We rent automation to small factories, a few weeks to a year at a time, and I want our own compact six-axis arm for loading, assembly and polishing. Customers are often new to robots. They drive the arm into things, hook their sleeves on whatever hangs off it, and send it back full of grinding dust and coolant. We'd build 300 a year. Without the control cabinet it should cost us no more than about €12,000 each.

It has to carry 6 kg at 990 mm, measured from the turning axis of the base to the wrist centre. The load's centre may sit 60 mm beyond the tool face and 50 mm to the side. I want at least 150° of swing each way, and half a turn in 1.5 s, fully loaded and stretched out. Keep it under 60 kg. Our cabinets have six 220 V servo drives, good for 2.3 kW of motors in total, and a spare key-switched 24 V supply. Our pedestals have four M12 threads on a 205 mm square and two 8 mm pins, 6 mm proud, at (117, 94) and (−117, −94) mm from the centre. Tools follow ISO 9409-1-31.5-4-M5. Grippers need two 4 mm air lines at 6 bar, available near the wrist, and no cables or hoses may hang along the arm. Aim for IP54.

Downtime is what kills us. If somebody runs the base swing into its end at full speed, our technician should have the arm working again within an hour, using a cheap spare. One broken cable mustn't mean taking the joints apart. The arm mustn't drop when the power fails, and we must be able to free any joint by hand with the drives off.

## Design

**What the stretched arm asks for**

The hardest static case is the arm held straight out. I set the shoulder 100 mm ahead of the base axis, with a 450 mm upper arm and 440 mm from elbow to wrist centre: 990 mm. The tool face is 90 mm further on and the load's centre another 60 mm. At the shoulder the load gives 6 × 9.81 × 1.04 = 61 N m. I expect some 28 kg of arm beyond the shoulder, centred about 0.44 m out, which adds 121 N m. J2 must therefore hold about 182 N m.

A 750 W motor gives 2.39 N m. Through a 100:1 strain wave unit, which gives 101:1 with its flexspline held, and at 70% efficiency, that is 169 N m: too little. At 120:1 it is 2.39 × 121 × 0.7 = 202 N m, so J2 gets that ratio in a high-torque size 32, with an average limit of 281 N m and a peak of 459.

The 2.3 kW then divides itself: 750 W each for J1 and J2, 400 W for J3, 200 W for J4, and 100 W each for J5 and J6. J3 needs about 65 N m and has 1.27 × 100 × 0.7 = 89. J4 and J5 each see about 6 × 9.81 × 0.158 = 9.3 N m from the load, against 36 and 18. An off-centre load asks 2.9 N m of J6, whose reducer allows 6.9 on average. All the reducers have crossed roller output bearings, so I design no main bearings of my own.

**Cables through the middle**

An outside hose pack is cheaper and easier to reach, but it is just what customers will snag. Everything runs inside, and this decides where the motors go.

At J1 a coaxial motor would block the centre. I put it 57.3 mm to the side and drive a hollow size 32 by belt, 30 teeth to 36. That also raises the torque to 2.39 × 101 × 1.2 × 0.7 = 203 N m. J4 gets the same layout with a hollow size 20. The J2 motor can be coaxial because its tail passes through the shoulder's left bearing carrier. A liner with a 105 mm bore leaves 12.5 mm below the motor's flat for the harness, which is 8.5 mm high there.

The lines are clipped on both sides of each joint that they cross, J1 to J4, and lie free in between. At J1 about 500 mm takes 170°, or roughly 340° per metre. I hold every joint below 360°. No motor plug passes a sleeve: the crimped contacts are threaded bare and clicked into their housings at the motor, so one line can be drawn out and renewed through the covers.

**A wrist without a motor in it**

A J6 motor in line with the tool would be simplest. Its body is 100 mm long, though, and would push the load from 150 to about 250 mm from J5. The load alone would then take 15 of J5's 18 N m, before the motor's own weight. So both 100 W motors lie across the forearm. J5 is belted to a size 17 unit on the right. J6 is belted on the left to a cross shaft, and a pair of mitre gears turns the drive down into a size 14 unit. The price is that J6 turns when J5 does, and the controller must take that out.

**Forks, and a seam in the upper arm**

A one-sided upper arm would need fewer pieces. But a blow at J1's stop can put most of 20 kN × 0.13 m = 2.6 kN m sideways into the shoulder, and all of it would land on one reducer bearing. With a fork, a ball bearing in the left cheek shares it, 136 mm from the middle of the reducer's ring. The elbow and wrist are held on both sides too. The left bearings float in their seats, so they don't fight the reducers.

The shoulder and elbow reducers bolt to the inside of the right cheek, so a closed fork couldn't go over them. I split the arm 33 mm left of its middle and join it with six M6. The left half centres itself on its two bearings before the seam is tightened.

**Castings at 300 a year**

Milling these hollow links from solid would turn most of the metal into chips. Die casting needs costly tools, and the closed hollows would still need loose cores. The cost aim points to sand castings in A356 with cored insides, milled only at seats and joints. Main walls are 4.5 to 8 mm and covers 3.5 mm. The seven load-bearing castings are heat-treated to T6, for the sake of their seats and threads. One elbow cover fits both cheeks and one wrist cover fits both sides, so eleven patterns make thirteen castings. Motors, reducers, belts and bearings are bought. Motor plates are laser-cut, and pulleys and carriers turned.

**The stop that is meant to bend**

Stretched and loaded, the arm has about 18 kg m² about J1. At 200°/s that is ½ × 18 × 3.49² = 110 J. A rigid stop would pass the blow to the castings and the reducer. Instead a C45 steel lug under the turret (its hardening and tempering isn't in the model yet) meets a soft steel pin behind the base. With the motor's current limited to the reducer's peak of 333 N m, the drive pushes with 2.6 kN at 130 mm; the pin stays straight to about 3.5 kN and bends beyond that. I size the lug and base for 20 kN, which the pin's bore in the base doesn't bear yet. Inside the connector box a set screw holds the pin, so changing it means eight plate screws, one set screw and a new pin.

**Putting it together and keeping it going**

The J1 drive is built on its deck and lowered into the base. The turret follows, then the J2 drive from the right and its bearing carrier from the left. The main arm goes on next, then the elbow with the forearm already attached, and the arm's left half closes the fork. The wrist, its motors and the covers come last. A hand hole behind the shoulder reaches the J2 plugs. The wired connector plate can be drawn out 150 mm on a service loop. It carries six sealed buttons, each of which frees one brake from the key-switched 24 V.

**Check against the brief**

- Reach and load: met at 990 mm and 6 kg. J2 has only 11% in hand when it holds the stretched arm continuously.
- Swing: met, 170° each way, with the stop at 170.5°.
- Half a turn in 1.5 s: to be tested. Ramping at 203 / 18 = 11 rad/s² gives about 1.2 s, but the motor passes 4,000 rpm, above its rated 3,000. The inertia of the rotor and wave generator, geared up, is still to be added, and the motor's torque at that speed checked.
- Mass: I budget 50 kg. My sum of the pieces is nearer 54, still under 60; to be weighed.
- Cabinet: met, six motors at 220 V and 2,300 W.
- Pedestal and tool face: drawn to the given patterns, and the tool face is met. On the pedestal, two round 8 mm holes leave no play for the spacing of the pins; one must become a slot.
- Air and cables: met. Two 4 mm lines end on top of the forearm, and nothing hangs outside up to there; the gripper's own short hoses past the wrist do.
- IP54: to be tested. Joints have lip seals, a V-ring or sealed bearings; most covers have gaskets, and the other machined joints liquid sealant.
- Back at work within an hour: to be timed, after a real crash test of the pin and of its bore in the base, which a 20 kN blow may bruise. I get about 220 N/mm² at the bore's upper edge, against a yield near 200 for A356-T6, so the bore needs a steel bush, wider than the pin, before release.
- Single-cable repair: provided for, to be tried on the first arm.
- Power failure: met for an arm at rest. J2's brake holds 2.39 × 121 = 289 N m against 182, and every motor has a brake. How far a fast downward move runs on is to be tested.
- Freeing joints by hand: provided for, one button each. Someone must hold up the arm or its load while any joint but J1 is free, and the push needed through the gearing is to be measured. If a hand slips, the arm drops until the button is let go and the brake closes. An engraved yellow plate, screwed on below the buttons, warns of this and says to hold up the arm and its load first.
- €12,000: not costed; castings, machining and bought units must first be quoted at 300 a year.

Two other weak spots remain. J2 forward, J4, J5 and J6 have no mechanical stops and rely on the controller's limits. A joint freed by hand ignores these, so this stays open: J2 forward and J4 need stops to save the harness, and what J5 and J6 can hit must be worked out. The harness works close to my twist limit, so its life needs a cycling test.

design.py (build123d, millimetres) builds the pieces and their assembly, and ends with product, the parts list, where each made piece names the folder of its shop programs. Part 1 of 5:

FILE: design.py
"""Six-axis industrial arm: 990 mm reach, 6 kg payload, cast aluminium links, servo motors and strain wave reducers."""

import functools
import math
from collections import namedtuple

from build123d import *


# ---------------------------------------------------------------- Axes and pose
SHOULDER_AHEAD, SHOULDER_HEIGHT = 100, 352
ARM_LENGTH = 450
FOREARM_OFFSET, FOREARM_LENGTH = 45, 440
J1_ANGLE, J2_ANGLE, J4_ANGLE, J5_ANGLE = -8.3, -3, 3.5, 93
PAYLOAD = 6

# Each link is drawn in a frame of its own: x to the right, y to the rear, z up.
BASE = Location()
TURRET = Rot(0, 0, J1_ANGLE)
J2_CENTRE = (-SHOULDER_AHEAD, SHOULDER_HEIGHT)
J3_CENTRE = (0, ARM_LENGTH)
J4_CENTRE = (0, FOREARM_OFFSET)
ARM = TURRET * Pos(0, *J2_CENTRE) * Rot(J2_ANGLE, 0, 0)
ELBOW = ARM * Pos(0, *J3_CENTRE)
FOREARM = ELBOW * Pos(0, -FOREARM_LENGTH, FOREARM_OFFSET) * Rot(0, J4_ANGLE, 0)
WRIST = FOREARM * Rot(J5_ANGLE - 90, 0, 0)

# ---------------------------------------------------------------- Shop sizes
STOCK, DRAFT = 2, 1.05  # machining stock and draft of the sand castings
LEAD = 0.5  # lead-in chamfer
SLIP = 0.04  # a pilot is this much under its bore
CLOSE_SLIP, WIDE_SLIP = 0.02, 0.14  # and this much where it centres a motor on its wave generator, or only seats a wide plate
TIGHT = 0.02  # interference of inner bearing rings, on ground k5 journals, and of dowels in reamed holes
FLOAT_PLAY, FLOAT = 0.03, 0.5  # a support bearing's outer ring slides in its G7 seat, and stands this far off the shoulder
DOWEL, DOWEL_LENGTH = 6, 16
GASKET_SHEET, GASKET = 1, 0.8  # as cut, and as squeezed
PITCH = {3: 0.5, 4: 0.7, 5: 0.8, 6: 1, 8: 1.25, 12: 1.75}
CLEARANCE = {3: 3.4, 4: 4.5, 5: 5.5, 6: 6.6, 8: 9}
HEAD = {3: 5.5, 4: 7, 5: 8.5, 6: 10, 8: 13, 12: 18}
COUNTERBORE = {3: 6, 4: 8, 5: 10, 6: 11, 8: 15}
WASHER = {3: (3.2, 7, 0.5), 4: (4.3, 9, 0.8), 5: (5.3, 10, 1)}  # ISO 7089: bore, outside, thickness
DRILL_POINT = 140
MARK = 3  # width of the zero marks: a gauge drops into the notch or hole on both sides of a joint when that axis is at zero

# ---------------------------------------------------------------- Bought units
# Hat-type strain wave units: outer ring with its screws, output hub with its tapped holes, widths of both.
Reducer = namedtuple("Reducer", "size outer circle count screw hub hub_circle hub_count width rise bore shaft")
SIZE_32 = Reducer(32, 142, 132, 12, 5, 115, 100, 16, 30, 22, 36, 45)
SIZE_25 = Reducer(25, 110, 102, 12, 4, 90, 77, 16, 26, 19, 0, 28)
SIZE_20 = Reducer(20, 90, 84, 12, 3, 75, 62, 16, 24, 17, 21, 30)
SIZE_17 = Reducer(17, 80, 74, 12, 3, 64, 54, 16, 19, 11, 0, 18)
PILOT_DEPTH, J2_REAR_PILOT = 3, 80  # the J2 unit has a recess in its rear cover that centres the motor
# Cup-type unit of size 14: flange, body and output.
CUP_FLANGE, CUP_FLANGE_WIDTH, CUP_CIRCLE, CUP_COUNT, CUP_PILOT = 73, 7, 65, 8, 38
CUP_BODY, CUP_LENGTH, CUP_OUTPUT, CUP_OUTPUT_CIRCLE, CUP_CENTRE = 56, 20.5, 42, 32, 11

# Servo motors: frame, pilot, screw circle, flange, shaft with its key and end screw, lengths of stator, brake and encoder, and the levels of the power and encoder sockets.
Servo = namedtuple("Servo", "frame pilot pilot_height circle screw holes flange shaft shaft_length key tip stator brake encoder sockets")
SERVO_750 = Servo(80, 70, 3, 90, 6, 4, 8, 19, 35, 6, 5, 70, 30, 23, (-32, -60))  # both stand on the stator: at J2 they face the hand hole, clear of the trunnion
SERVO_400 = Servo(60, 50, 3, 70, 5, 4, 6, 14, 30, 5, 5, 62, 28, 22, (-52, -99))
SERVO_200 = SERVO_400._replace(stator=47, sockets=(-37, -84))
SERVO_100 = Servo(40, 30, 2.5, 46, 4, 2, 4, 8, 25, 3, 3, 52, 28, 20, (-42, -89))
SHAFT_SHOULDER = 0.5  # beyond the pilot
KEY_RISE = {3: 1.2, 5: 2, 6: 2.5}  # DIN 6885: how far the key stands out of the shaft
KEYWAY = {3: 3.06, 5: 5.07, 6: 6.07}  # DIN 6885 sliding fit, D10: a pulley goes on by hand, and its end screw clamps it to the shoulder without play
# All motors take the same two latching plugs. Each has two unlike chambers, given by their middle and their columns of two crimp contacts:
# the phases and earth lie apart from the brake pair, and the encoder's supply and data apart from its cell.
Plug = namedtuple("Plug", "length width pitch contact chambers")
POWER_PLUG, ENCODER_PLUG = Plug(22, 14, 4.2, 1.6, ((-4, 2), (6, 1))), Plug(17, 11, 2.5, 1, ((-2.5, 3), (5, 1)))
PLUGS = POWER_PLUG, ENCODER_PLUG
SOCKET_HEIGHT, PLUG_HEIGHT, PLUG_NOSE, PLUG_PLAY = 4, 9, 5, 0.1
LATCH_WIDTH, LATCH_THICK, LATCH_LEDGE, LATCH_BARB = 5, 1, 2, 0.5

Bearing = namedtuple("Bearing", "bore outside width")
B6824, B6910, B6007, B698 = Bearing(120, 150, 16), Bearing(50, 72, 12), Bearing(35, 62, 14), Bearing(8, 19, 6)
J1_SEAL, J2_SEAL, J3_SEAL = Bearing(SIZE_32.hub, 124, 5), Bearing(SIZE_32.outer, 156, 5), Bearing(SIZE_25.outer, 120, 5)
J4_SEAL, J5_SEAL, J6_SEAL = Bearing(SIZE_20.outer, 100, 5), Bearing(SIZE_17.outer, 90, 5), Bearing(44, 52, 4)

# GT toothed belts (pitch; the groove's root radius, depth, tip radius and the flare of its flanks; pitch line, back, width) and their pulleys
Belt = namedtuple("Belt", "pitch root depth crest flare line back width")
BELT_WIDE, BELT_FINE = Belt(5, 1.55, 1.95, 0.5, 0.08, 0.57, 1.7, 12), Belt(3, 0.85, 1.15, 0.25, 0.04, 0.38, 1.2, 6)
BELT_MID = BELT_WIDE._replace(width=9)
Pulley = namedtuple("Pulley", "belt teeth bore hub length key tip washer")  # the end washer is thick enough to carry its screw's preload across the bore
PULLEY_80 = Pulley(BELT_WIDE, 30, 19, 32, 32, 6, 5, 3)
PULLEY_60 = Pulley(BELT_MID, 24, 14, 23, 27, 5, 5, 2.5)
PULLEY_40 = Pulley(BELT_FINE, 30, 8, 13, 22.5, 3, 3, 1.5)
PULLEY_J1 = Pulley(BELT_WIDE, 36, 35, 53, 21, 0, 0, 0)
PULLEY_J3 = PULLEY_60._replace(length=21)
PULLEY_J4 = Pulley(BELT_MID, 24, 20.2, 37, 28, 0, 0, 0)
PULLEY_FLANGE, PULLEY_RIM, BELT_PLAY, PULLEY_SOCKET = 1.5, 2.5, 1.5, 4
J1_BELT_SPAN, J3_BELT_SPAN, J4_BELT_SPAN, J5_BELT_SPAN, J6_BELT_SPAN = 57.3, 157.5, 57.5, 114, 178.5  # belts of 280, 435, 235, 318 and 447
J1_PLATE, PLATE, FINE_PLATE, SLOT_TRAVEL = 8, 5, 4, 4  # motor plates, which slide to tension the belts

# The harness lies in two rows; a bundle is given by the column, row and diameter of the lines at its corners, anticlockwise
CABLE_PITCH, LINE = 4.25, 4
J2_LINES = [(0.6, 1.7, 5.5), (-0.6, 1.6, LINE)]  # the two cables of the J2 motor lie on top
TEN_LINES, EIGHT_LINES, SIX_LINES = ([(-left, -0.5, LINE), (right, -0.5, LINE), (right, 0.5, LINE), (-left, 0.5, LINE)] for left, right in ((2, 2), (2, 1), (1, 1)))
TWELVE_LINES = [*TEN_LINES[:3], *J2_LINES, TEN_LINES[3]]
# Clips grip every line on both sides of each joint that it crosses: straps that are drawn tight, each to one side of its screw, on a post or a boss
CLIP_REACH, CLIP_WALL, CLIP_WIDTH, GUIDE_SLACK = 22, 1.5, 10, 1.5
CLIP_POST, TURRET_POST, POST_FLATS, POST_STUD, POST_TAP = 50, 60, 8, 8, 12
DECK_CLIP, TURNTABLE_CLIP, J4_PLATE_CLIPS = (20, 85), (20, -62), [(-26.5, J4_BELT_SPAN), (0, J4_BELT_SPAN + CLIP_REACH)]
HUB_CLIP, ARM_CLIP, FOREARM_CLIP = (-103, CLIP_REACH, 52), (-64, CLIP_REACH, 228), (237, -11)
J1_LOOP, TURRET_LOOP, J3_LOOP = (0, 93), (0, -55), (-34, 23)  # where the harness passes the clips on the deck, on the turntable and beside the J4 motor

# Buffers on steel bushes, each a circle (radius, angle from the upright toward the rear) about its axis
BUFFER, BUFFER_SCREW = (8.4, 22, 15), 8  # bore, outside and length
J2_BUFFER, J3_BUFFER = (102, 136.7), (88, -65)  # the legs meet theirs just past 100 degrees back, the cheeks theirs just past both ends of J3's range

# ---------------------------------------------------------------- Base
FOOT_WIDTH, FOOT_HEIGHT, FOOT_CORNER, RELIEF_WIDTH, RELIEF_HEIGHT, RELIEF_EDGE = 250, 15, 20, 176, 5, 3
FOOT_HOLE, FOOT_HOLE_SQUARE, FOOT_DOWEL, FOOT_DOWEL_AT = 13.5, 205, 8, (117, 94)
COLUMN_TOP_R, COLUMN_FOOT_R = 114.5, 118  # the column has draft
COLUMN_FLARE, BASE_HEIGHT, BASE_WALL = 10, 221, 6.5
BOX_WIDTH, BOX_BACK, BOX_TOP, BOX_WALL, BOX_FLOOR = 132, 192, 205, 8, 13  # connector box, with room for the service loop
WINDOW_WIDTH, WINDOW_LOW, WINDOW_HIGH = 98, 40, 180
PANEL_WIDTH, PANEL_HEIGHT, PANEL_THICK, PANEL_SCREW_X, PANEL_SCREW_PITCH = 126, 168, 4, 55, 50
PANEL_MIDDLE = (WINDOW_LOW + WINDOW_HIGH) / 2
FLOOR_OPENING, FLOOR_PLATE, FLOOR_THICK, FLOOR_CIRCLE = 200, 226, 3, 212
DECK_DIAMETER, DECK_FACE, DECK_CIRCLE, DECK_SKIRT = 220, 209, 206, 150
J1_MOTOR_FACE, PILLAR_DIAMETER, PILLARS = 134, 14, [(-56, -62), (56, -62), (-78, -30), (78, -30)]
DECK_EARTH, BOX_EARTH = [(44, 72)], (-38, BOX_BACK - 24, 112)
# J1's stop pin stands behind the column, where the turret's lug meets its sleeve at 170.5 degrees. It stays straight against the drive's peak torque (2.6 kN).
STOP_AT, STOP_BOSS, STOP_FOOT, STOP_SEAT, STOP_TOP = 130, 44, 147, 187, 239
STOP_SHANK, STOP_COLLAR, STOP_WAIST, STOP_PIN, STOP_WELL, STOP_CORE = 25, (27, 3), (19, 20), 15, 29, 18  # collar and waist by diameter and length
STOP_SLEEVE = (14.6, 21, STOP_TOP - BASE_HEIGHT)  # bore before it is stretched on, outside and length
STOP_SCREW, STOP_SCREW_LEVEL = (6, 10), 167
J1_MARK = 45

# ---------------------------------------------------------------- Turret
DISC_R, DISC_LOW, DISC_TOP = 116, 224, 251
LUG_WIDTH, LUG_HEIGHT, LUG_REACH, LUG_EDGE = 22, 15, 136, 2
LUG_ROOT, LUG_SHOULDER, LUG_TAIL, LUG_PLAY = 101, 105, (52, -88, -64), 0.2  # the steel lug passes a close notch in the skirt; its tail lies under the turntable
LUG_SCREWS, LUG_DOWELS, LUG_DOWEL, LUG_DOWEL_PLAY = [(-10, -73), (10, -73)], [(-42, -74), (42, -74)], 10, 0.06
NECK_BLEND = 8
BEVEL_START, BEVEL_SLOPE = 84, 10  # the disc falls away at the rear, under the arm at its backward limit
DRUM_R, DRUM_HALF, CHIN_R, TURRET_WALL = 113, 64.5, 90, 5.5
J1_HUB_FACE = DECK_FACE + SIZE_32.rise
TURNTABLE_DIAMETER, TURNTABLE_THICK, TURNTABLE_CIRCLE = 200, 10, 184
TURRET_SEAT = J1_HUB_FACE + TURNTABLE_THICK
REAR_SCREW_ANGLES, FLANK_SCREW_ANGLES, CHIN_SCREW_ANGLES, TURRET_DOWEL_ANGLE = (0, 36, 76, 104, 144, 180), (216, 324), (258, 282), 18
TURRET_DOWEL_DEPTH = DOWEL_LENGTH - TURNTABLE_THICK + 0.5  # the dowel is pressed in flush with the turntable's underside, and its blind hole ends inside the disc
FLANK_SINK = 16  # the two screws close beside the drum are sunk by a long, stout cutter
CHIN_BOSS, CHIN_SEAT = 15, 267  # two screws stand inside the drum, under the shoulder
CROWN_PLUG, CROWN_BOSS, CROWN_DEPTH = 12, 24, 12  # they are driven through two plugged holes behind the crown
J2_RING_FACE, ADAPTER_FLANGE, ADAPTER_BODY, J2_MOTOR_FACE = 74, 5, 112, 31
J2_SEAT = J2_RING_FACE - SIZE_32.width - ADAPTER_FLANGE
J2_TRUNNION_SEAT, J2_TRUNNION_FLANGE, J2_TRUNNION_CIRCLE, J2_TRUNNION_BORE, J2_BEARING_FACE = -58, 9, 138, 111, -69
V_RING_BORE, V_RING_OUTSIDE, V_RING_LAND, DRUM_LAND, CHEEK_LAND = 146, 163, 170, 62.5, 69
HATCH_SEAT, HATCH_MIDDLE, HATCH_SIZE, HATCH_OPENING, HATCH_THICK = 15, 344, (112, 92), (84, 68), 3  # the hand hole at the rear of the drum
HATCH_SCREWS = [(x, y) for x in (-49, 49) for y in (-36, 0, 36)]

# ---------------------------------------------------------------- Upper arm
ARM_SEAM, ARM_PARTING, ARM_WALL = -33, 70, 5.5
HUB_R, HUB_RIGHT, FORK_HALF, LEG_HALF, WAIST_HALF = 88, 116, 67, 111, 82
TRUNK_DEPTH, TRUNK_EDGE, BRIDGE_LOW, TRUNK_TOP, FORK_CORNER = 62, 11, 134, 347, 19
TRUNK_BLEND, LEG_BLEND, CHEEK_BLEND = 6, 8, 8
TRUNK_FALL = 9  # its top falls to the rear, under the elbow's nose at its backward limit
CHEEK_R, CHEEK_DEPTH, CHEEK_INSIDE, CHEEK_LOW = 70, 60, 65, 224
RIGHT_RIM, LEFT_RIM, RIM_KINK, RIM_SLOPE, RIM_RUN = 103, 92, 340, 6, 120
COVER_HEIGHT, COVER_WALL, COVER_CURVE, COVER_SEAT = 23, 3.5, 160, 4
COVER_SCREWS = [(0, 506), (-50, 347), (50, 347), (-30, 238), (30, 238)]
LID_DIAMETER, LID_DEPTH, LID_THICK = 164, 10, 2.5
LID_LAND, LID_NECK, LID_INSIDE, PRY_HOLE = 3, 161, 154, 4
CAP_R, CAP_HEIGHT, CAP_WALL, CAP_CIRCLE = 72, 28, 3.5, 122
J2_HUB_FACE, J2_WEB = J2_RING_FACE + SIZE_32.rise, 10
SEAM_BOLTS, SEAM_GRIP = [(-43, 154), (39, 154), (-47, 212), (43, 212), (-43, 283), (43, 283)], 16
J3_RING_FACE, J3_WEB, J3_MOTOR_FACE = 72, 6, 82
J3_HUB_FACE, J3_MOTOR_Z = J3_RING_FACE + SIZE_25.rise, ARM_LENGTH - J3_BELT_SPAN
J3_PLATE_SCREWS = [(x, y) for x in (-39, 39) for y in (-18, 18)]
J3_MARK = 55

# ---------------------------------------------------------------- Elbow
BARREL_R, BARREL_HALF, NOSE_R, NOSE_FRONT, NOSE_BLEND, ELBOW_WALL = 68, 62, 57, -104, 12, 5.5
ELBOW_SWING, BACK_TILT, BACK_DISTANCE = 101, 10, 63
BACK_OUTLINE = [(-56, -75, 10), (56, -75, 10), (56, 50, 15), (36, 75, 15), (-36, 75, 15), (-56, 50, 15)]
BACK_OPENING = [(-42, -70.5, 9), (42, -70.5, 9), (42, 60, 9), (33, 70.5, 9), (-33, 70.5, 9), (-42, 60, 9)]
BACK_SCREWS, BACK_DOME = [(x, v) for x in (-50, 50) for v in (-64, 42)], 24
J3_TRUNNION_SEAT, J3_TRUNNION_FLANGE, J3_TRUNNION_CIRCLE, J3_TRUNNION_BORE, J3_BEARING_FACE = -55, 84, 71, 42, -66
J4_RING_FACE, J4_WEB, J4_MOTOR_FACE = -87, 8, -15
J4_HUB_FACE, J4_MOTOR_Z = J4_RING_FACE + SIZE_20.rise, FOREARM_OFFSET - J4_BELT_SPAN
J4_PLATE_SCREWS = [(-32, 80.5), (32, 80.5), (-15, -36.5), (15, -36.5)]  # from the motor's axis

# ---------------------------------------------------------------- Forearm
FOREARM_R, FOREARM_RIGHT, FOREARM_LEFT, FOREARM_BOX, FOREARM_WALL = 51.5, 81, -71, 296, 4.5
SLOT_RIGHT, SLOT_LEFT, SLOT_BACK, SLOT_CHAMFER = 52, -51, 68, 21
ROOT_R, ROOT_FACE = 54, 334
J4_RING_SEAT = FOREARM_LENGTH + J4_RING_FACE - SIZE_20.width
SIDE_R, SIDE_LENGTH, SIDE_STEP, BULGE_R, BULGE_LENGTH, SIDE_HEIGHT = 49.5, 291, 12, 39.5, 240, 22.5
SIDE_SCREWS = [(-44, 0), (95, -44), (95, 44), (205, -44), (205, 44), (285, 0)]
FITTING_AT, FITTING_SPREAD, FITTING_SUNK, FITTING_THREAD = 126, 25, 1.5, 6
J5_RING_FACE, HUB_PLATE_DIAMETER, HUB_PLATE_CIRCLE, J5_BORE = 63, 95, 88, 82
J5_HUB_FACE = J5_RING_FACE + SIZE_17.rise
J4_SPIGOT, SPIGOT_TIGHT = (24, 10), 0.05  # diameter and length of the J4 sleeve's seat, and its interference
MOTOR_SUNK = 11  # from a rim of the forearm to its motor's face
FINE_PLATE_SCREWS = [(x, y) for x in (-31, 31) for y in (-18, 18)]

# ---------------------------------------------------------------- Wrist
WRIST_R, WRIST_TOP, WRIST_LOW = 43.5, -3, -47
SPUR_R, SPUR_END, SPUR_TIP, SPUR_BLEND = 27.5, -49, -8.5, 3
SHIELD_R, SHIELD_INSIDE, SHIELD_FACE = 42.5, 32, 50
J6_ADAPTER_DIAMETER, J6_ADAPTER_LOW = 82, -56
COLLAR_DIAMETER, COLLAR_LOW, NECK_DIAMETER, NECK_LOW = 78, -69, 61, -82
FLANGE_DIAMETER, FLANGE_FACE = 44, -90
TOOL_CIRCLE, TOOL_RECESS, TOOL_RECESS_DEPTH, TOOL_PIN = 31.5, 20, 6, 5  # ISO 9409-1-31.5-4-M5
TOOL_SPIGOT, TOOL_SPIGOT_LENGTH = 40, 6  # the same standard's outer centring diameter, h8
WRIST_BORE, WRIST_CEILING, SPUR_BORE, SPUR_FLOOR, SPUR_CIRCLE, J6_CIRCLE, J6_SCREW_SEAT = 56, -9, 39, -12, 46.5, 72, -10
MITRE_MODULE, MITRE_TEETH, MITRE_FACE, MITRE_BACK, MITRE_PIN_AT = 1.5, 24, 7, 27, 23.5
GREASE_PORT, GREASE_PLUG = (12, 0, WRIST_TOP), 6  # over the mitre gears
WRIST_SHAFT, SHAFT_START, SPACER = 8, 14, 12
J5_TRUNNION_FLANGE, J5_BEARING_FACE = 6, 56
CROSS_PULLEY = MITRE_BACK + 2 * B698.width + 2 * SPACER
J6_WAVE = MITRE_BACK + 2 * B698.width + SPACER

# ---------------------------------------------------------------- Features
WAY = {"+X": (1, 0, 0), "-X": (-1, 0, 0), "+Y": (0, 1, 0), "-Y": (0, -1, 0), "+Z": (0, 0, 1), "-Z": (0, 0, -1)}
# A set of like holes: where their mouths lie, and the way out of the metal.
Holes = namedtuple("Holes", "kind points out d depth lead", defaults=[0])


def unit(way):
    return Vector(WAY[way]) if isinstance(way, str) else Vector(way).normalized()


def spot(axis, level, u=0, v=0):
    return {"X": (level, u, v), "Y": (u, level, v), "Z": (u, v, level)}[axis]


def across(axis, level):
    """The sketch plane across an axis; its u and v are those of spot()."""
    return {"X": Plane.YZ.offset(level), "Y": Plane.XZ.offset(-level), "Z": Plane.XY.offset(level)}[axis]


def facing(point, out, side=None):
    """The place whose z points the way out."""
    z = unit(out)
    return Location(Plane(point, x_dir=unit(side or ("+Y" if abs(z.X) > 0.9 else "+X")), z_dir=z))


def polar(r, angle, centre=(0, 0)):
    return centre[0] + r * math.cos(math.radians(angle)), centre[1] + r * math.sin(math.radians(angle))


def bolt_circle(diameter, count, start=0):
    return [polar(diameter / 2, start + 360 * k / count) for k in range(count)]


def on(place, points, z=0):
    """Points of a place's xy plane, in the frame that holds the place."""
    return [tuple((place * Pos(x, y, z)).position) for x, y in points]


def way_of(place, way="+Z"):
    return tuple((place * Pos(unit(way))).position - place.position)


def wrap(circles, inset=0):
    """The outline drawn round circles (u, v, r), anticlockwise; a negative radius bends it inward."""
    circles = [(u, v, r - inset) for u, v, r in circles]
    runs = []
    for (u0, v0, r0), (u1, v1, r1) in zip(circles, circles[1:] + circles[:1]):
        heading = math.atan2(v1 - v0, u1 - u0) + math.asin((r0 - r1) / math.hypot(u1 - u0, v1 - v0))
        right = Vector(math.sin(heading), -math.cos(heading))
        runs.append((Vector(u0, v0) + right * r0, Vector(u1, v1) + right * r1))
    edges = []
    for (a, b), (c, _) in zip(runs, runs[1:] + runs[:1]):
        edges.append(Edge.make_line(a, b))
        if (c - b).length > 1e-6:
            edges.append(Edge.make_tangent_arc(b, (b - a).normalized(), c))
    return Face(Wire(edges))


def rounded(corners, inset=0):
    """The polygon through corners (u, v, radius), anticlockwise."""
    circles = []
    for before, (u, v, r), after in zip(corners[-1:] + corners[:-1], corners, corners[1:] + corners[:1]):
        here = Vector(u, v)
        a, b = (here - Vector(before[:2])).normalized(), (Vector(after[:2]) - here).normalized()
        inward = Vector(-a.Y - b.Y, a.X + b.X) / (1 + a.dot(b))
        r = math.copysign(1, a.cross(b).Z) * r
        r = max(r - inset, 1) if r > 0 else r - inset if r else 0
        circles.append((*tuple(here + inward * (inset + r))[:2], r))
    return wrap(circles)


def oblong(u0, u1, v0, v1, r=0):
    return rounded([(u0, v0, r), (u1, v0, r), (u1, v1, r), (u0, v1, r)])


def centred(size, r=0):
    return oblong(-size[0] / 2, size[0] / 2, -size[1] / 2, size[1] / 2, r)


def mirrored(half):
    """A symmetric outline from its right half, listed from the bottom up."""
    return half + [(-u, *rest) for u, *rest in reversed(half)]


def disc(d, at=(0, 0)):
    return Pos(*at) * Face(Wire.make_circle(d / 2))


def prism(face, axis, a, b, draft=0):
    """A face drawn from level a to level b along an axis, narrowing by the draft."""
    solid = Solid.extrude_taper(face, Vector(0, 0, abs(b - a)), draft) if draft else Solid.extrude(face, Vector(0, 0, abs(b - a)))
    return across(axis, a) * (solid if (b > a) != (axis == "Y") else solid.mirror(Plane.XY))


def rod(axis, d, a, b, at=(0, 0)):
    return Solid.make_cylinder(d / 2, abs(b - a), Plane(spot(axis, min(a, b), *at), z_dir=WAY["+" + axis]))


def broken(profile):
    """A turned outline (r, z, chamfer) as plain points."""
    points = []
    for before, corner, after in zip(profile[-1:] + profile[:-1], profile, profile[1:] + profile[:1]):
        here = Vector(corner[:2])
        sides = (before, after) if corner[2:] else ()
        points += [tuple(here + (Vector(p[:2]) - here).normalized() * corner[2])[:2] for p in sides] or [corner]
    return points


def spun(profile):
    return Solid.revolve(Face(Wire.make_polygon([(r, 0, z) for r, z in broken(profile)])), 360, Axis.Z)


def turn(profile):
    """Revolves an outline (r, z, chamfer) about z."""
    with BuildSketch(Plane.XZ) as section:
        Polygon(*broken(profile), align=None)
    revolve(section.sketch, Axis.Z)


def cut(*solids):
    for solid in solids:
        add(solid, mode=Mode.SUBTRACT)


def edges_at(shape, axis, level):
    k = "XYZ".index(axis)
    return [e for e in shape.edges() if all(abs(tuple(e @ t)[k] - level) < 1e-4 for t in (0, 0.4, 1))]


def eased(solid, axis, level, r):
    """The solid with the edges at one level rounded."""
    return solid.fillet(r, edges_at(solid, axis, level))


def coved(face, axis, floor, top, r, draft):
    """A boss on a thin plate, blended into it."""
    plate = prism(disc(2 * face.bounding_box().diagonal, tuple(face.center())[:2]), axis, floor, floor + math.copysign(1, floor - top))
    body = (plate + prism(face, axis, floor, top, draft)).solid()
    return body.fillet(r, [e for e in edges_at(body, axis, floor) if e.length < face.bounding_box().diagonal * math.pi])


def pilot_size(holes):
    return round(holes.d - PITCH[holes.d], 2) if holes.kind.startswith("tap") else round(holes.d - 0.2, 1)


def pilot_depth(holes):
    return holes.depth + (2 * PITCH[holes.d] if holes.kind == "tap" else 1)


def hole_shapes(holes):
    r, depth, lead = holes.d / 2, holes.depth, holes.lead
    if holes.kind == "mark":
        start, end = map(Vector, holes.points)
        return [facing(start, holes.out, end - start) * prism(wrap([(0, 0, r), ((end - start).length, 0, r)]), "Z", -depth, STOCK)]
    outline = [(0, 0), (r + lead, 0), (r, -lead), (r, -depth)] if lead else [(0, 0), (r, 0), (r, -depth)]
    if holes.kind in ("tap", "ream"):
        small, deep = pilot_size(holes) / 2, pilot_depth(holes)
        outline += [(small, -depth), (small, -deep), (0, -deep - small / math.tan(math.radians(DRILL_POINT / 2)))]
    else:
        outline = [(0, 0), (r, 0), (0, -r)] if holes.kind == "sink" else outline + [(0, -depth)]
    tool = spun(outline)
    return [facing(point, holes.out) * tool for point in holes.points]


def drill(sets):
    for holes in sets:
        add(hole_shapes(holes), mode=Mode.SUBTRACT)


def moved(points, out, by):
    return [tuple(Vector(p) + unit(out) * by) for p in points]


def tapped(points, out, size, depth, through=False):
    return Holes("tap through" if through else "tap", points, out, size, depth)


def clear(points, out, size, depth):
    return Holes("drill", points, out, CLEARANCE[size], depth)


def counterbored(points, out, size, grip, above):
    """Holes for cap screws whose heads bear at the points."""
    return [Holes("flat", moved(points, out, above), out, COUNTERBORE[size], above), clear(points, out, size, grip)]


def seat(out, d, mouth, floor, at=(0, 0), lead=0, fit=False):
    """A round seat on an axis of the piece, from its mouth down to its floor."""
    return Holes("fit" if fit else "seat", [spot(out[1], mouth, *at)], out, d, abs(mouth - floor), lead)


def mark(out, level, outer, inner, angle, depth, centre=(0, 0)):
    """A zero mark: a notch that a cutter makes from one radius to another."""
    return Holes("mark", [spot(out[1], level, *polar(r, angle, centre)) for r in (outer, inner)], out, MARK, depth)


def buffer_seats(circle, half, centre=(0, 0)):
    """On the right and the left."""
    return [facing((side * half, *polar(circle[0], 90 - circle[1], centre)), (side, 0, 0)) for side in (1, -1)]


def ring_holes(reducer):
    return bolt_circle(reducer.circle, reducer.count, 180 / reducer.count)


def hub_holes(reducer):
    return bolt_circle(reducer.hub_circle, reducer.hub_count, 180 / reducer.hub_count)


def motor_holes(servo):
    return bolt_circle(servo.circle, servo.holes, 45)


# ---------------------------------------------------------------- Where the units sit in their links
J1_UNIT = Pos(0, 0, DECK_FACE)
J1_MOTOR = Pos(0, -J1_BELT_SPAN, J1_MOTOR_FACE)
J1_CASE = J1_MOTOR * Rot(0, 0, -90)  # its sockets face right, away from the harness
J2_UNIT = facing((J2_RING_FACE, *J2_CENTRE), "+X")
J2_OUTPUT = facing((J2_RING_FACE, 0, 0), "+X")
J2_MOTOR = facing((J2_MOTOR_FACE, *J2_CENTRE), "+X", "-Z")
J2_TRUNNION = facing((J2_TRUNNION_SEAT, *J2_CENTRE), "-X")
J3_UNIT = facing((J3_RING_FACE, 0, 0), "+X")
J3_OUTPUT = Pos(0, *J3_CENTRE) * J3_UNIT
J3_MOTOR = facing((J3_MOTOR_FACE, 0, J3_MOTOR_Z), "+X", "-Y")
J3_TRUNNION = facing((J3_TRUNNION_SEAT, 0, 0), "-X")
J4_OUTPUT = facing((0, J4_RING_FACE, FOREARM_OFFSET), "+Y", "-X")
J4_UNIT = facing((0, FOREARM_LENGTH + J4_RING_FACE, 0), "+Y", "-X")
J4_MOTOR = facing((0, J4_MOTOR_FACE, J4_MOTOR_Z), "-Y")
J5_UNIT = facing((J5_RING_FACE, 0, 0), "+X")
J5_MOTOR = facing((FOREARM_RIGHT - MOTOR_SUNK, J5_BELT_SPAN, 0), "+X", "-Z")
J6_MOTOR = facing((FOREARM_LEFT + MOTOR_SUNK, J6_BELT_SPAN, 0), "-X", "+Z")
CROSS_AXIS = facing((0, 0, 0), "-X", "-Z")
J6_AXIS = facing((0, 0, 0), "-Z", "-X")
BACK_FACE = Rot(BACK_TILT, 0, 0) * facing((0, BACK_DISTANCE, 0), "+Y", "-X")
HATCH = facing((0, HATCH_SEAT, HATCH_MIDDLE), "+Y", "-X")
J2_BUFFERS, J3_BUFFERS = buffer_seats(J2_BUFFER, DRUM_HALF, J2_CENTRE), buffer_seats(J3_BUFFER, BARREL_HALF)
PANEL = facing((0, BOX_BACK, PANEL_MIDDLE), "+Y", "-X")
PANEL_SCREWS = [(x, k * PANEL_SCREW_PITCH) for x in (-PANEL_SCREW_X, PANEL_SCREW_X) for k in (-1.5, -0.5, 0.5, 1.5)]


# ================================================================ Castings
# Each has a blank (its outside, with draft and stock), a room (its cored inside) and its machined faces and holes.
# The seven that carry load are heat treated to T6, for their seats and threads.
# Most inside corners lack the radius of 2 that the foundry gives them
FOOT_HOLES = [(x * FOOT_HOLE_SQUARE / 2, y * FOOT_HOLE_SQUARE / 2) for x in (-1, 1) for y in (-1, 1)]
DECK_SCREWS, DECK_DOWEL = bolt_circle(DECK_CIRCLE, 6), [polar(DECK_CIRCLE / 2, 90)]
FLOOR_SCREWS, FLOOR_SEAT = bolt_circle(FLOOR_CIRCLE, 6), RELIEF_HEIGHT + FLOOR_THICK + 0.5
BASE_HOLES = [
    seat("+Z", DECK_DIAMETER, BASE_HEIGHT, DECK_FACE, lead=LEAD, fit=True),
    tapped(on(J1_UNIT, DECK_SCREWS), "+Z", 6, 13),
    Holes("ream", on(J1_UNIT, DECK_DOWEL), "+Z", DOWEL - TIGHT, 9),
    Holes("flat", [(0, STOP_AT, BOX_TOP + STOCK)], "+Z", STOP_WELL, BOX_TOP + STOCK - STOP_SEAT),
    Holes("ream through", [(0, STOP_AT, STOP_SEAT)], "+Z", STOP_SHANK, STOP_SEAT - STOP_FOOT),
    seat("-Z", FLOOR_PLATE + 1, RELIEF_HEIGHT, FLOOR_SEAT),
    tapped(on(Pos(0, 0, FLOOR_SEAT), FLOOR_SCREWS), "-Z", 3, 8.5),
    Holes("drill", on(Pos(), FOOT_HOLES), "-Z", FOOT_HOLE, FOOT_HEIGHT),
    Holes("ream", on(Pos(), [FOOT_DOWEL_AT, [-v for v in FOOT_DOWEL_AT]]), "-Z", FOOT_DOWEL, 8),
    tapped(on(PANEL, PANEL_SCREWS), "+Y", 4, BOX_WALL, through=True),
    Holes("flat", moved([BOX_EARTH], "+Y", STOCK), "+Y", 14, STOCK),
    mark("+Z", BASE_HEIGHT, COLUMN_TOP_R + MARK, COLUMN_TOP_R - 1, J1_MARK, 2),
]
BOX_TAPS = [tapped([BOX_EARTH], "+Y", 4, 8, through=True), tapped([(0, STOP_AT + STOP_BOSS / 2, STOP_SCREW_LEVEL)], "+Y", STOP_SCREW[0], (STOP_BOSS - STOP_SHANK) / 2 + 1, through=True)]
FOOT_PARTING = RELIEF_HEIGHT + RELIEF_EDGE


@functools.cache
def base_blank():
    half = FOOT_WIDTH / 2
    foot = oblong(-half, half, -half, half, FOOT_CORNER)
    pad, deep = RELIEF_WIDTH / 2, RELIEF_HEIGHT + STOCK + 1
    relief = rounded([(-pad - deep + RELIEF_HEIGHT, -STOCK - 1, 0), (pad + deep - RELIEF_HEIGHT, -STOCK - 1, 0), (pad - RELIEF_HEIGHT, RELIEF_HEIGHT, 0), (RELIEF_HEIGHT - pad, RELIEF_HEIGHT, 0)])
    with BuildPart() as base:
        add(prism(foot, "Z", FOOT_PARTING, -STOCK, 2))
        cut(prism(relief, "X", -half - 1, half + 1), prism(relief, "Y", -half - 1, half + 1))
        fillet([e for e in base.edges() if -STOCK + 0.1 < e.center().Z < RELIEF_HEIGHT + 0.1 and min(abs(e.center().X), abs(e.center().Y)) < pad + STOCK < half - 1 < max(abs(e.center().X), abs(e.center().Y))], RELIEF_EDGE - 0.1)
        add(eased(prism(foot, "Z", FOOT_PARTING, FOOT_HEIGHT, 2), "Z", FOOT_HEIGHT, 2))
        with BuildSketch(Plane.XZ):
            with BuildLine():
                toe, knee = (COLUMN_FOOT_R + COLUMN_FLARE / 2 - 1, FOOT_HEIGHT), (COLUMN_FOOT_R, FOOT_HEIGHT + COLUMN_FLARE)
                Polyline(knee, (COLUMN_TOP_R, BASE_HEIGHT + STOCK), (0, BASE_HEIGHT + STOCK), (0, FOOT_HEIGHT), toe)
                RadiusArc(toe, knee, 1.3 * COLUMN_FLARE)
            make_face()
        revolve(axis=Axis.Z)
        box = oblong(-BOX_WIDTH / 2 - 3, BOX_WIDTH / 2 + 3, 60, BOX_BACK + 5.5, 6)
        add([eased(prism(box, "Z", FOOT_PARTING, BOX_TOP + STOCK, DRAFT), "Z", BOX_TOP + STOCK, 3), prism(box, "Z", FOOT_PARTING, RELIEF_HEIGHT, 2)])
    return base.part


@functools.cache
def base_room():
    inside, low = COLUMN_TOP_R - BASE_WALL, FOOT_HEIGHT + 5
    with BuildPart() as room:
        half = BOX_WIDTH / 2 - BASE_WALL + 1
        add(prism(oblong(-half, half, low + 4, BOX_TOP - BASE_WALL, 6), "Y", 70, BOX_BACK - BOX_WALL))
        add(prism(oblong(-half, half, BOX_FLOOR, PANEL_MIDDLE, 6), "Y", COLUMN_FOOT_R, BOX_BACK - BOX_WALL))
        # The column's wall runs on across the top of the box, and carries the boss of the stop pin.
        cut(rod("Z", 2 * (COLUMN_TOP_R + 2), STOP_FOOT, BOX_TOP), prism(oblong(-STOP_BOSS / 2, STOP_BOSS / 2, STOP_AT - STOP_BOSS, STOP_AT + STOP_BOSS / 2, 12), "Z", STOP_FOOT, BOX_TOP))
        add(rod("Z", STOP_CORE, STOP_FOOT, STOP_SEAT, (0, STOP_AT)))
        turn([(0, -STOCK), (FLOOR_OPENING / 2, -STOCK), (FLOOR_OPENING / 2, low), (COLUMN_FOOT_R - BASE_WALL, low + 8), (inside - 0.5, BASE_HEIGHT + STOCK), (0, BASE_HEIGHT + STOCK)])
        boss = spun([(0, -26), (4, -26), (8, -18), (8, STOCK), (0, STOCK)])
        cut([Pos(*at, DECK_FACE) * boss for at in DECK_SCREWS + DECK_DOWEL])
        x, y, z = BOX_EARTH
        cut(prism(oblong(-BOX_WIDTH / 2, x + 6, z - 6, z + 6, 3), "Y", y - 8, y + STOCK))
    return room.part


def make_base():
    with BuildPart() as base:
        add(base_blank())
        cut(base_room())
        split(bisect_by=across("Z", 0))
        split(bisect_by=across("Z", BASE_HEIGHT), keep=Keep.BOTTOM)
        split(bisect_by=across("Y", BOX_BACK))
        cut(prism(oblong(-WINDOW_WIDTH / 2, WINDOW_WIDTH / 2, WINDOW_LOW, WINDOW_HIGH, 10), "Y", BOX_BACK - BOX_WALL, BOX_BACK))
        drill([*BASE_HOLES, *BOX_TAPS])
    return base.part


REAR_SCREWS, FLANK_SCREWS, CHIN_SCREWS, TURRET_DOWEL = ([polar(TURNTABLE_CIRCLE / 2, a) for a in angles] for angles in (REAR_SCREW_ANGLES, FLANK_SCREW_ANGLES, CHIN_SCREW_ANGLES, [TURRET_DOWEL_ANGLE]))
TURRET_SCREWS, TURRET_GRIP, TURRET_SUNK, CROWN = REAR_SCREWS + FLANK_SCREWS, 5, 13, SHOULDER_HEIGHT + DRUM_R
LUG_NOTCH = (LUG_WIDTH + LUG_PLAY, LUG_HEIGHT + 0.5)
J2_TRUNNION_SCREWS = bolt_circle(J2_TRUNNION_CIRCLE, 8, 22.5)
TURRET_HOLES = [
    seat("-Z", TURNTABLE_DIAMETER, DISC_LOW + 10, TURRET_SEAT, lead=LEAD, fit=True),
    Holes("ream", on(Pos(0, 0, TURRET_SEAT), TURRET_DOWEL), "-Z", DOWEL + TIGHT, TURRET_DOWEL_DEPTH),
    *counterbored(on(Pos(0, 0, TURRET_SEAT + TURRET_GRIP), REAR_SCREWS), "+Z", 6, TURRET_GRIP, TURRET_SUNK),
    clear(on(Pos(0, 0, TURRET_SEAT), FLANK_SCREWS), "-Z", 6, TURRET_GRIP),
    Holes("flat", on(Pos(0, 0, TURRET_SEAT + TURRET_GRIP + TURRET_SUNK), FLANK_SCREWS), "+Z", FLANK_SINK, TURRET_SUNK),
    clear(on(Pos(0, 0, TURRET_SEAT), CHIN_SCREWS), "-Z", 6, CHIN_SEAT + STOCK - TURRET_SEAT),
    tapped(on(Pos(0, 0, CROWN), CHIN_SCREWS), "+Z", CROWN_PLUG, CROWN_DEPTH, through=True),
    seat("+X", SIZE_32.outer, DRUM_HALF, J2_SEAT, J2_CENTRE, LEAD, fit=True),
    tapped(on(J2_UNIT, ring_holes(SIZE_32), J2_SEAT - J2_RING_FACE), "+X", 5, 12, through=True),
    seat("-X", V_RING_LAND, -DRUM_HALF, -DRUM_LAND, J2_CENTRE),
    tapped(on(J2_TRUNNION, J2_TRUNNION_SCREWS), "-X", 4, 9, through=True),
    tapped(on(HATCH, HATCH_SCREWS), "+Y", 4, 8),
    *[each for place in J2_BUFFERS for out in [way_of(place)] for each in (Holes("flat", on(place, [(0, 0)], 1), out, BUFFER[1] + 1, 1), tapped(on(place, [(0, 0)]), out, BUFFER_SCREW, 12, through=True))],
    mark("-Z", DISC_LOW, DISC_R + MARK, DISC_R - 2, J1_MARK, 2),
    mark("+X", DRUM_HALF, HUB_R + 10, HUB_R - 2, 0, 1, J2_CENTRE),
]
J2_TRUNNION_PILOT = seat("-X", B6824.outside, -DRUM_LAND, J2_TRUNNION_SEAT, J2_CENTRE, LEAD, fit=True)
# The drum from the side: chin, neck, the hollow that the arm swings back into, crown.
DRUM = [(J2_CENTRE[0] - DRUM_R + CHIN_R, SHOULDER_HEIGHT - 3, CHIN_R), (-99, 250, -9), (-79, 241, 10), (80, 244, 11), (40, 289, -31), (*J2_CENTRE, DRUM_R)]


@functools.cache
def turret_blank():
    low = DISC_LOW - 2 * STOCK
    with BuildPart() as turret:
        add(rod("Z", 2 * DISC_R, low - 2, DISC_TOP + 4))
        add(prism(rounded([(-DISC_R - 1, low + STOCK, 0), (0, low - 0.3, 0), (DISC_R + 1, low + STOCK, 0), (DISC_R + 1, DISC_TOP - 0.3, 0), (0, DISC_TOP + 2, 0), (-DISC_R - 1, DISC_TOP - 0.3, 0)]), "Y", -DISC_R - 1, DISC_R + 1), mode=Mode.INTERSECT)
        fillet([e for e in turret.edges() if e.geom_type == GeomType.ELLIPSE and e.center().Z > DISC_TOP - 1], 5)
        start, fall = DISC_TOP + 4, math.tan(math.radians(BEVEL_SLOPE))
        bevel = rounded([(BEVEL_START, start, 0), (BEVEL_START + 40, start - 40 * fall, 0), (BEVEL_START + 40, start + 9, 0), (BEVEL_START, start + 9, 0)])
        cut([prism(bevel, "X", 0, side * DISC_R, -DRAFT) for side in (1, -1)])
        pad = oblong(-20, HATCH_SEAT + STOCK + 1, HATCH_MIDDLE - HATCH_SIZE[1] / 2 - 3, HATCH_MIDDLE + HATCH_SIZE[1] / 2 + 3, 4)
        for side in (1, -1):
            add(eased(prism(wrap(DRUM), "X", 0, side * DRUM_HALF, DRAFT), "X", side * DRUM_HALF, 6))
            add(eased(prism(pad, "X", 0, side * (HATCH_SIZE[0] / 2 + 1), DRAFT), "X", side * (HATCH_SIZE[0] / 2 + 1), 2))
        chin = SHOULDER_HEIGHT - CHIN_R
        flare = rounded([(0, DISC_TOP - 6, 0), (DISC_R, DISC_TOP - 6, 0), (DISC_R, chin - 1.5, NECK_BLEND), (DISC_R + NECK_BLEND + 1, chin - 1, 0), (DISC_R + NECK_BLEND + 1, chin + 5, 0), (0, chin + 5, 0)])
        add(Solid.revolve(Plane.XZ * flare, 360, Axis.Z) & prism(oblong(3 - DRUM_HALF, DRUM_HALF - 3, -LUG_REACH, -70), "Z", DISC_LOW, chin + 9))
        foot, reach = DISC_TOP + 0.4, DRUM_HALF + NECK_BLEND + 1  # the coves run out inside the disc, and leave no ledge on it
        coves = rounded(mirrored([(reach, foot - 2, 0), (reach, foot, 0), (DRUM_HALF - 0.1, foot + 0.2, NECK_BLEND), (DRUM_HALF - 0.2, foot + NECK_BLEND + 1, 0)]))
        add(prism(coves, "Y", -DISC_R, HATCH_SEAT) & rod("Z", 2 * DISC_R - 12, DISC_LOW, chin + 9))
    return turret.part

@functools.cache
def turret_room():
    half, low = DRUM_HALF - TURRET_WALL, DISC_LOW - 2 * STOCK
    with BuildPart() as room:
        inside = prism(wrap(DRUM, TURRET_WALL + 0.5), "X", -half, half)
        add(inside.fillet(3, edges_at(inside, "X", half) + edges_at(inside, "X", -half)))
        split(bisect_by=across("Y", 70))
        cut(rod("X", SIZE_32.outer + 13, J2_SEAT - 12, DRUM_HALF, J2_CENTRE), rod("X", B6824.outside + 10, J2_TRUNNION_SEAT + 9, -DRUM_HALF, J2_CENTRE))
        add(HATCH * prism(centred([size - 10 for size in HATCH_SIZE], 4), "Z", -26, -TURRET_WALL - 1))
        cut([place * rod("Z", 18, -12, 0) for place in J2_BUFFERS], [HATCH * rod("Z", 10, -13, 0, at) for at in HATCH_SCREWS])
        add(HATCH * prism(centred(HATCH_OPENING, 12), "Z", -26, 2 * STOCK))
        add(rod("X", ADAPTER_BODY + 6, -DRUM_HALF, DRUM_HALF, J2_CENTRE))
        add(rod("X", SIZE_32.outer - 2 * STOCK, J2_SEAT + STOCK, DRUM_HALF, J2_CENTRE))
        add(rod("X", B6824.outside - 2 * STOCK, J2_TRUNNION_SEAT - STOCK, -DRUM_HALF, J2_CENTRE))
        skirt, pilot, land = DISC_R - 7, TURNTABLE_DIAMETER / 2 - STOCK, TURNTABLE_CIRCLE / 2 - 9
        turn([(0, low), (skirt, low), (skirt, DISC_LOW + 10), (pilot, DISC_LOW + 10), (pilot, TURRET_SEAT - STOCK), (land, TURRET_SEAT - STOCK), (land - 3, DISC_TOP - 5), (0, DISC_TOP - 5)])
        cut([rod("Z", CHIN_BOSS, TURRET_SEAT - STOCK, CHIN_SEAT + STOCK, at) for at in CHIN_SCREWS], [rod("Z", CROWN_BOSS, CROWN - CROWN_DEPTH, CROWN, at) for at in CHIN_SCREWS])
    return room.part


def make_turret():
    with BuildPart() as turret:
        add(turret_blank())
        cut(turret_room())
        split(bisect_by=across("Z", DISC_LOW))
        cut(HATCH * prism(centred([size + 10 for size in HATCH_SIZE]), "Z", 0, 3 * STOCK))
        cut(prism(oblong(-LUG_NOTCH[0] / 2, LUG_NOTCH[0] / 2, -LUG_REACH, 4 - TURNTABLE_DIAMETER / 2), "Z", DISC_LOW, DISC_LOW + LUG_NOTCH[1]))
        cut([rod("Z", CHIN_BOSS, CHIN_SEAT, CHIN_SEAT + STOCK, at) for at in CHIN_SCREWS])
        drill([*TURRET_HOLES, J2_TRUNNION_PILOT])
    return turret.part


# The upper arm: a main casting on the right and a side on the left, which centres itself on its two bearings before it is bolted tight at the seam.
# The trunk's rear runs straight from the hub, which leaves the J2 buffers room to give before it meets the turret
TRUNK = [(47, 40, 0), (TRUNK_DEPTH, 290, 20), (31, TRUNK_TOP - TRUNK_FALL, 12), (-31, TRUNK_TOP, 12), (-TRUNK_DEPTH, 290, 20), (-TRUNK_DEPTH, 120, 400), (-47, 40, 0)]
CHEEK = [(10, CHEEK_LOW + 50, 50), (CHEEK_DEPTH + 150, 383, -150), (*J3_CENTRE, CHEEK_R), (-CHEEK_DEPTH - 150, 383, -150), (-10, CHEEK_LOW + 50, 50)]
COVER = [(10, CHEEK_LOW + 49, 46), (CHEEK_DEPTH + 146, 391, -150), (*J3_CENTRE, CHEEK_R - 7), (-CHEEK_DEPTH - 146, 391, -150), (-10, CHEEK_LOW + 49, 46)]
LID_ANGLES = (-30, 30)
LID_SCREWS = [polar(HUB_R, a) for a in LID_ANGLES]
CAP_SCREWS = bolt_circle(CAP_CIRCLE, 4, 45)


def rim_level(rim, z):
    """The elbow covers' seat: flat above the kink, and sloping in below it."""
    return rim - max(RIM_KINK - z, 0) * math.tan(math.radians(RIM_SLOPE))


def beyond_rim(rim):
    low, high = CHEEK_LOW - 40, ARM_LENGTH + CHEEK_R + 40
    return prism(rounded([(rim_level(rim, low), low, 0), (rim + 60, low, 0), (rim + 60, high, 0), (rim, high, 0), (rim, RIM_KINK, 0)]), "Y", -2 * CHEEK_R, 2 * CHEEK_R)


def rim_stock(rim):
    """What the face mill takes off a cheek."""
    return beyond_rim(rim).split(Plane(Pos(rim, 0, RIM_KINK) * Rot(0, RIM_SLOPE, 0) * Pos(0, 0, -RIM_RUN)))


def flank(inset, inner, low, high):
    """The arm from the front: the leg sweeps in to the waist."""
    return prism(rounded([(inner - inset, low - inset, 0), (LEG_HALF, low - inset, 0), (LEG_HALF, 135, 100), (WAIST_HALF, 190, 60), (WAIST_HALF, high + inset, 0), (inner - inset, high + inset, 0)], inset), "Y", -2 * TRUNK_DEPTH, 2 * TRUNK_DEPTH)


def sweep_edges(solid, inner, low, high):
    return [e for e in solid.edges() if e.center().X > inner + 6 and low + 0.1 < e.center().Z < high - 0.1 and abs((e @ 0).Z - (e @ 1).Z) > 0.5 and min((e @ 0).X, (e @ 1).X) > inner + 1]


def arm_half_blank(rim, hub_face, seam):
    """One half of the arm, drawn as a right one: trunk, leg, hub and cheek, outside and inside the parting."""
    trunk, lean = rounded(TRUNK), 12 * math.tan(math.radians(DRAFT))
    hub = Rot(0, 0, 90) * disc(2 * HUB_R)
    crotch = (hub + (trunk & oblong(-99, 99, 50, HUB_R + 9)).face()).face()
    saddle = crotch.fillet_2d(LEG_BLEND, [v for v in crotch.vertices() if 50 < v.Y < HUB_R - 1])
    with BuildPart() as outside:
        leg = (prism(rounded(TRUNK, -lean), "X", ARM_PARTING - 12, LEG_HALF + 1, DRAFT) & flank(0, ARM_PARTING - 12, 50, 302)).solid()
        leg = leg.fillet(TRUNK_EDGE, sweep_edges(leg, ARM_PARTING - 12, 50, 302))
        joined = (leg + prism(wrap(CHEEK), "X", ARM_PARTING - 12, LEG_HALF, DRAFT)).solid()
        foot = [e for e in joined.edges() if all(ARM_PARTING < p.X < WAIST_HALF + 0.1 and abs(p.Y) < CHEEK_DEPTH and CHEEK_LOW < p.Z < 295 for p in e.positions((0, 0.5, 1)))]
        add(joined.fillet(CHEEK_BLEND, foot))  # the cheek's lower end is blended into the flank
        cut(prism(oblong(-99, 99, CHEEK_LOW - CHEEK_BLEND - 1, ARM_LENGTH + 99), "X", max(rim_level(rim, CHEEK_LOW) - STOCK, WAIST_HALF + 0.5), LEG_HALF))
        split(bisect_by=across("X", ARM_PARTING))
        add(eased(prism(hub, "X", ARM_PARTING, hub_face, DRAFT), "X", hub_face, 4))
        add(eased(prism(saddle, "X", ARM_PARTING, LEG_HALF - TRUNK_EDGE + 3, DRAFT), "X", LEG_HALF - TRUNK_EDGE + 3, 2))
        cheek = (prism(wrap(CHEEK), "X", ARM_PARTING, rim + 2 * STOCK, DRAFT) - beyond_rim(rim + STOCK)).solid()
        add(cheek.fillet(4, [e for e in cheek.edges() if all(abs((e @ t).X - rim_level(rim + STOCK, (e @ t).Z)) < 1e-3 for t in (0, 0.5, 1)) and abs(e.center().Y) + abs(e.center().Z - RIM_KINK) > 1]))
    with BuildPart() as inside:
        rise = (ARM_PARTING - ARM_SEAM) * math.tan(math.radians(DRAFT))
        add(prism((trunk & oblong(-99, 99, 50, TRUNK_TOP + 1)).face(), "X", ARM_PARTING, seam - STOCK, math.degrees(math.atan(rise / (ARM_PARTING - seam)))))
        cut(prism(rounded([(seam - 9, 0, 0), (FORK_HALF + 0.4, 0, 0), (FORK_HALF + 0.4, BRIDGE_LOW, FORK_CORNER), (seam - 9, BRIDGE_LOW + rise, 0)]), "Y", -99, 99))
        fillet([e for e in inside.edges() if all(abs(p.Y) > 45 and p.Z < BRIDGE_LOW + rise + 0.1 and p.X < FORK_HALF + 0.5 for p in e.positions((0, 0.5, 1)))], 2.4)
        add(eased(prism(hub, "X", ARM_PARTING, FORK_HALF, DRAFT), "X", FORK_HALF, 2))
        add(eased(prism(wrap(CHEEK), "X", ARM_PARTING, CHEEK_INSIDE, DRAFT), "X", CHEEK_INSIDE, 4))
        crown = coved(rounded([(TRUNK_DEPTH - 2, CHEEK_LOW, 9), *TRUNK[1:5], (2 - TRUNK_DEPTH, CHEEK_LOW, 9)], 0.2), "X", CHEEK_INSIDE + 0.1, CHEEK_INSIDE - 2 * TRUNK_BLEND, TRUNK_BLEND, DRAFT)
        add(crown & prism(wrap(CHEEK, 4), "X", ARM_PARTING, CHEEK_INSIDE - 2 * TRUNK_BLEND, DRAFT))
    return outside.part + inside.part


def arm_half_room(rim, seam, floor):
    """The hollow of trunk and leg, and the tray under the elbow cover."""
    wall = ARM_WALL + 0.5
    with BuildPart() as room:
        inside = (prism(rounded(TRUNK, wall), "X", seam - STOCK, LEG_HALF) & flank(ARM_WALL, seam - STOCK, 96, TRUNK_TOP)).solid()
        add(inside)
        cut(prism(rounded([(seam - 9, 0, 0), (FORK_HALF + ARM_WALL, 0, 0), (FORK_HALF + ARM_WALL, BRIDGE_LOW + wall, FORK_CORNER + ARM_WALL), (seam - 9, BRIDGE_LOW + wall, 0)]), "Y", -99, 99))
        cut(prism(oblong(-99, 99, CHEEK_LOW - 4, TRUNK_TOP), "X", floor - ARM_WALL - 2, LEG_HALF))
        tray = prism(wrap(COVER, COVER_WALL + 2), "X", CHEEK_INSIDE + ARM_WALL, rim + 2 * STOCK) - beyond_rim(rim + STOCK)
        tray -= prism(oblong(-99, 99, CHEEK_LOW, TRUNK_TOP - 1), "X", 0, floor)
        add(tray - [rod("X", 13, CHEEK_INSIDE, rim + 9, at) for at in COVER_SCREWS])
    return room.part


def cover_taps(rim, side):
    """The two lower screws enter the sloping seat."""
    return [tapped([(side * (rim_level(rim, z) + 0.3 * (z < RIM_KINK)), y, z) for y, z in COVER_SCREWS], "+X" if side > 0 else "-X", 4, 9.5)]


LID_SCREW_LEVEL = HUB_RIGHT - LID_DEPTH + 3.5
LID_HOLES = [*[tapped([(LID_SCREW_LEVEL, *at)], (0, *at), 4, 6.5, through=True) for at in LID_SCREWS], Holes("drill", [(HUB_RIGHT - LID_LAND - 0.5 - PRY_HOLE / 2, HUB_R, 0)], "+Y", PRY_HOLE, 6.5)]
ARM_HOLES = [
    seat("-X", J2_SEAL.outside, FORK_HALF, J2_RING_FACE - 1, lead=LEAD, fit=True),
    seat("-X", SIZE_32.outer + 4, J2_RING_FACE - 1, J2_RING_FACE + 7),
    seat("-X", SIZE_32.hub + 3, J2_RING_FACE + 7, J2_HUB_FACE - PILOT_DEPTH),
    seat("-X", SIZE_32.hub, J2_HUB_FACE - PILOT_DEPTH, J2_HUB_FACE, lead=LEAD, fit=True),
    seat("-X", J3_SEAL.outside, CHEEK_INSIDE, J3_RING_FACE - 1, J3_CENTRE, LEAD, fit=True),
    seat("-X", SIZE_25.outer + 3, J3_RING_FACE - 1, J3_RING_FACE + 5.5, J3_CENTRE),
    seat("-X", SIZE_25.hub + 3, J3_RING_FACE + 5.5, J3_HUB_FACE - PILOT_DEPTH, J3_CENTRE),
    seat("-X", SIZE_25.hub, J3_HUB_FACE - PILOT_DEPTH, J3_HUB_FACE, J3_CENTRE, LEAD, fit=True),
    tapped([(ARM_SEAM, *at) for at in SEAM_BOLTS], "-X", 6, 16),
    mark("-X", FORK_HALF, HUB_R + MARK, HUB_R - 1, 0, 4),
    mark("-X", CHEEK_INSIDE, CHEEK_R + MARK, CHEEK_R - 1, J3_MARK, 5, J3_CENTRE),
    seat("+X", LID_DIAMETER, HUB_RIGHT, J2_HUB_FACE + J2_WEB, lead=LEAD, fit=True),
    clear(on(J2_OUTPUT, hub_holes(SIZE_32), SIZE_32.rise + J2_WEB), "+X", 5, J2_WEB),
    seat("+X", SIZE_25.hub + 4, RIGHT_RIM, J3_HUB_FACE + J3_WEB, J3_CENTRE),
    clear(on(J3_OUTPUT, hub_holes(SIZE_25), SIZE_25.rise + J3_WEB), "+X", 4, J3_WEB),
    Holes("flat", on(J3_MOTOR, J3_PLATE_SCREWS, STOCK), "+X", 14, STOCK),
    tapped(on(J3_MOTOR, J3_PLATE_SCREWS), "+X", 4, 9, through=True),
    *cover_taps(RIGHT_RIM, 1),
    *LID_HOLES,
]


@functools.cache
def upper_arm_blank():
    return arm_half_blank(RIGHT_RIM, HUB_RIGHT, ARM_SEAM)


@functools.cache
def upper_arm_room():
    floor = J3_MOTOR_FACE - 1.5
    with BuildPart() as room:
        add(arm_half_room(RIGHT_RIM, ARM_SEAM, floor))
        cut(rod("X", J3_SEAL.outside + 12, CHEEK_INSIDE, J3_RING_FACE + 11, J3_CENTRE), rod("X", SIZE_25.hub + 13, CHEEK_INSIDE, J3_HUB_FACE + J3_WEB + STOCK, J3_CENTRE))
        cut([rod("X", 12, floor - 2, J3_MOTOR_FACE + STOCK, at[1:]) for at in on(J3_MOTOR, J3_PLATE_SCREWS)])
        cut([rod("X", 16, ARM_SEAM - STOCK, ARM_SEAM + 22, at) for at in SEAM_BOLTS])
        cut([prism(oblong(*sorted((y, math.copysign(TRUNK_DEPTH, y))), z - 5, z + 5), "X", ARM_SEAM - STOCK, ARM_SEAM + 21) for y, z in SEAM_BOLTS])
        add(prism(oblong(-33, 33, J3_MOTOR_Z - 45, J3_MOTOR_Z + 33, 6), "X", 60, floor + 1))
        s, lid, web = STOCK, LID_DIAMETER / 2 - STOCK, J2_HUB_FACE + J2_WEB + STOCK
        add(facing((0, 0, 0), "+X") * spun([(0, FORK_HALF), (SIZE_32.outer / 2, FORK_HALF), (SIZE_32.outer / 2, J2_RING_FACE + 7 - s), (SIZE_32.hub / 2 - s, J2_RING_FACE + 7 - s), (SIZE_32.hub / 2 - s, J2_HUB_FACE - s), (40, J2_HUB_FACE - s),
                                            (40, web), (66, web), (68, J2_RING_FACE + 15), (LID_INSIDE / 2 - 2, J2_RING_FACE + 15), (LID_INSIDE / 2 - 1, web), (lid, web), (lid, HUB_RIGHT), (0, HUB_RIGHT)]))
        web = J3_HUB_FACE + J3_WEB + STOCK
        add(facing((0, *J3_CENTRE), "+X") * spun([(0, CHEEK_INSIDE), (SIZE_25.outer / 2, CHEEK_INSIDE), (SIZE_25.outer / 2, J3_RING_FACE + 3.5), (SIZE_25.hub / 2 - s, J3_RING_FACE + 3.5), (SIZE_25.hub / 2 - s, J3_HUB_FACE - s), (28, J3_HUB_FACE - s), (28, web + 1), (0, web + 1)]))
    return room.part


def make_upper_arm():
    with BuildPart() as arm:
        add(upper_arm_blank())
        cut(upper_arm_room())
        split(bisect_by=across("X", ARM_SEAM))
        cut(rim_stock(RIGHT_RIM))
        drill(ARM_HOLES)
    return arm.part


CAP_SEAT = -LEG_HALF - 0.5
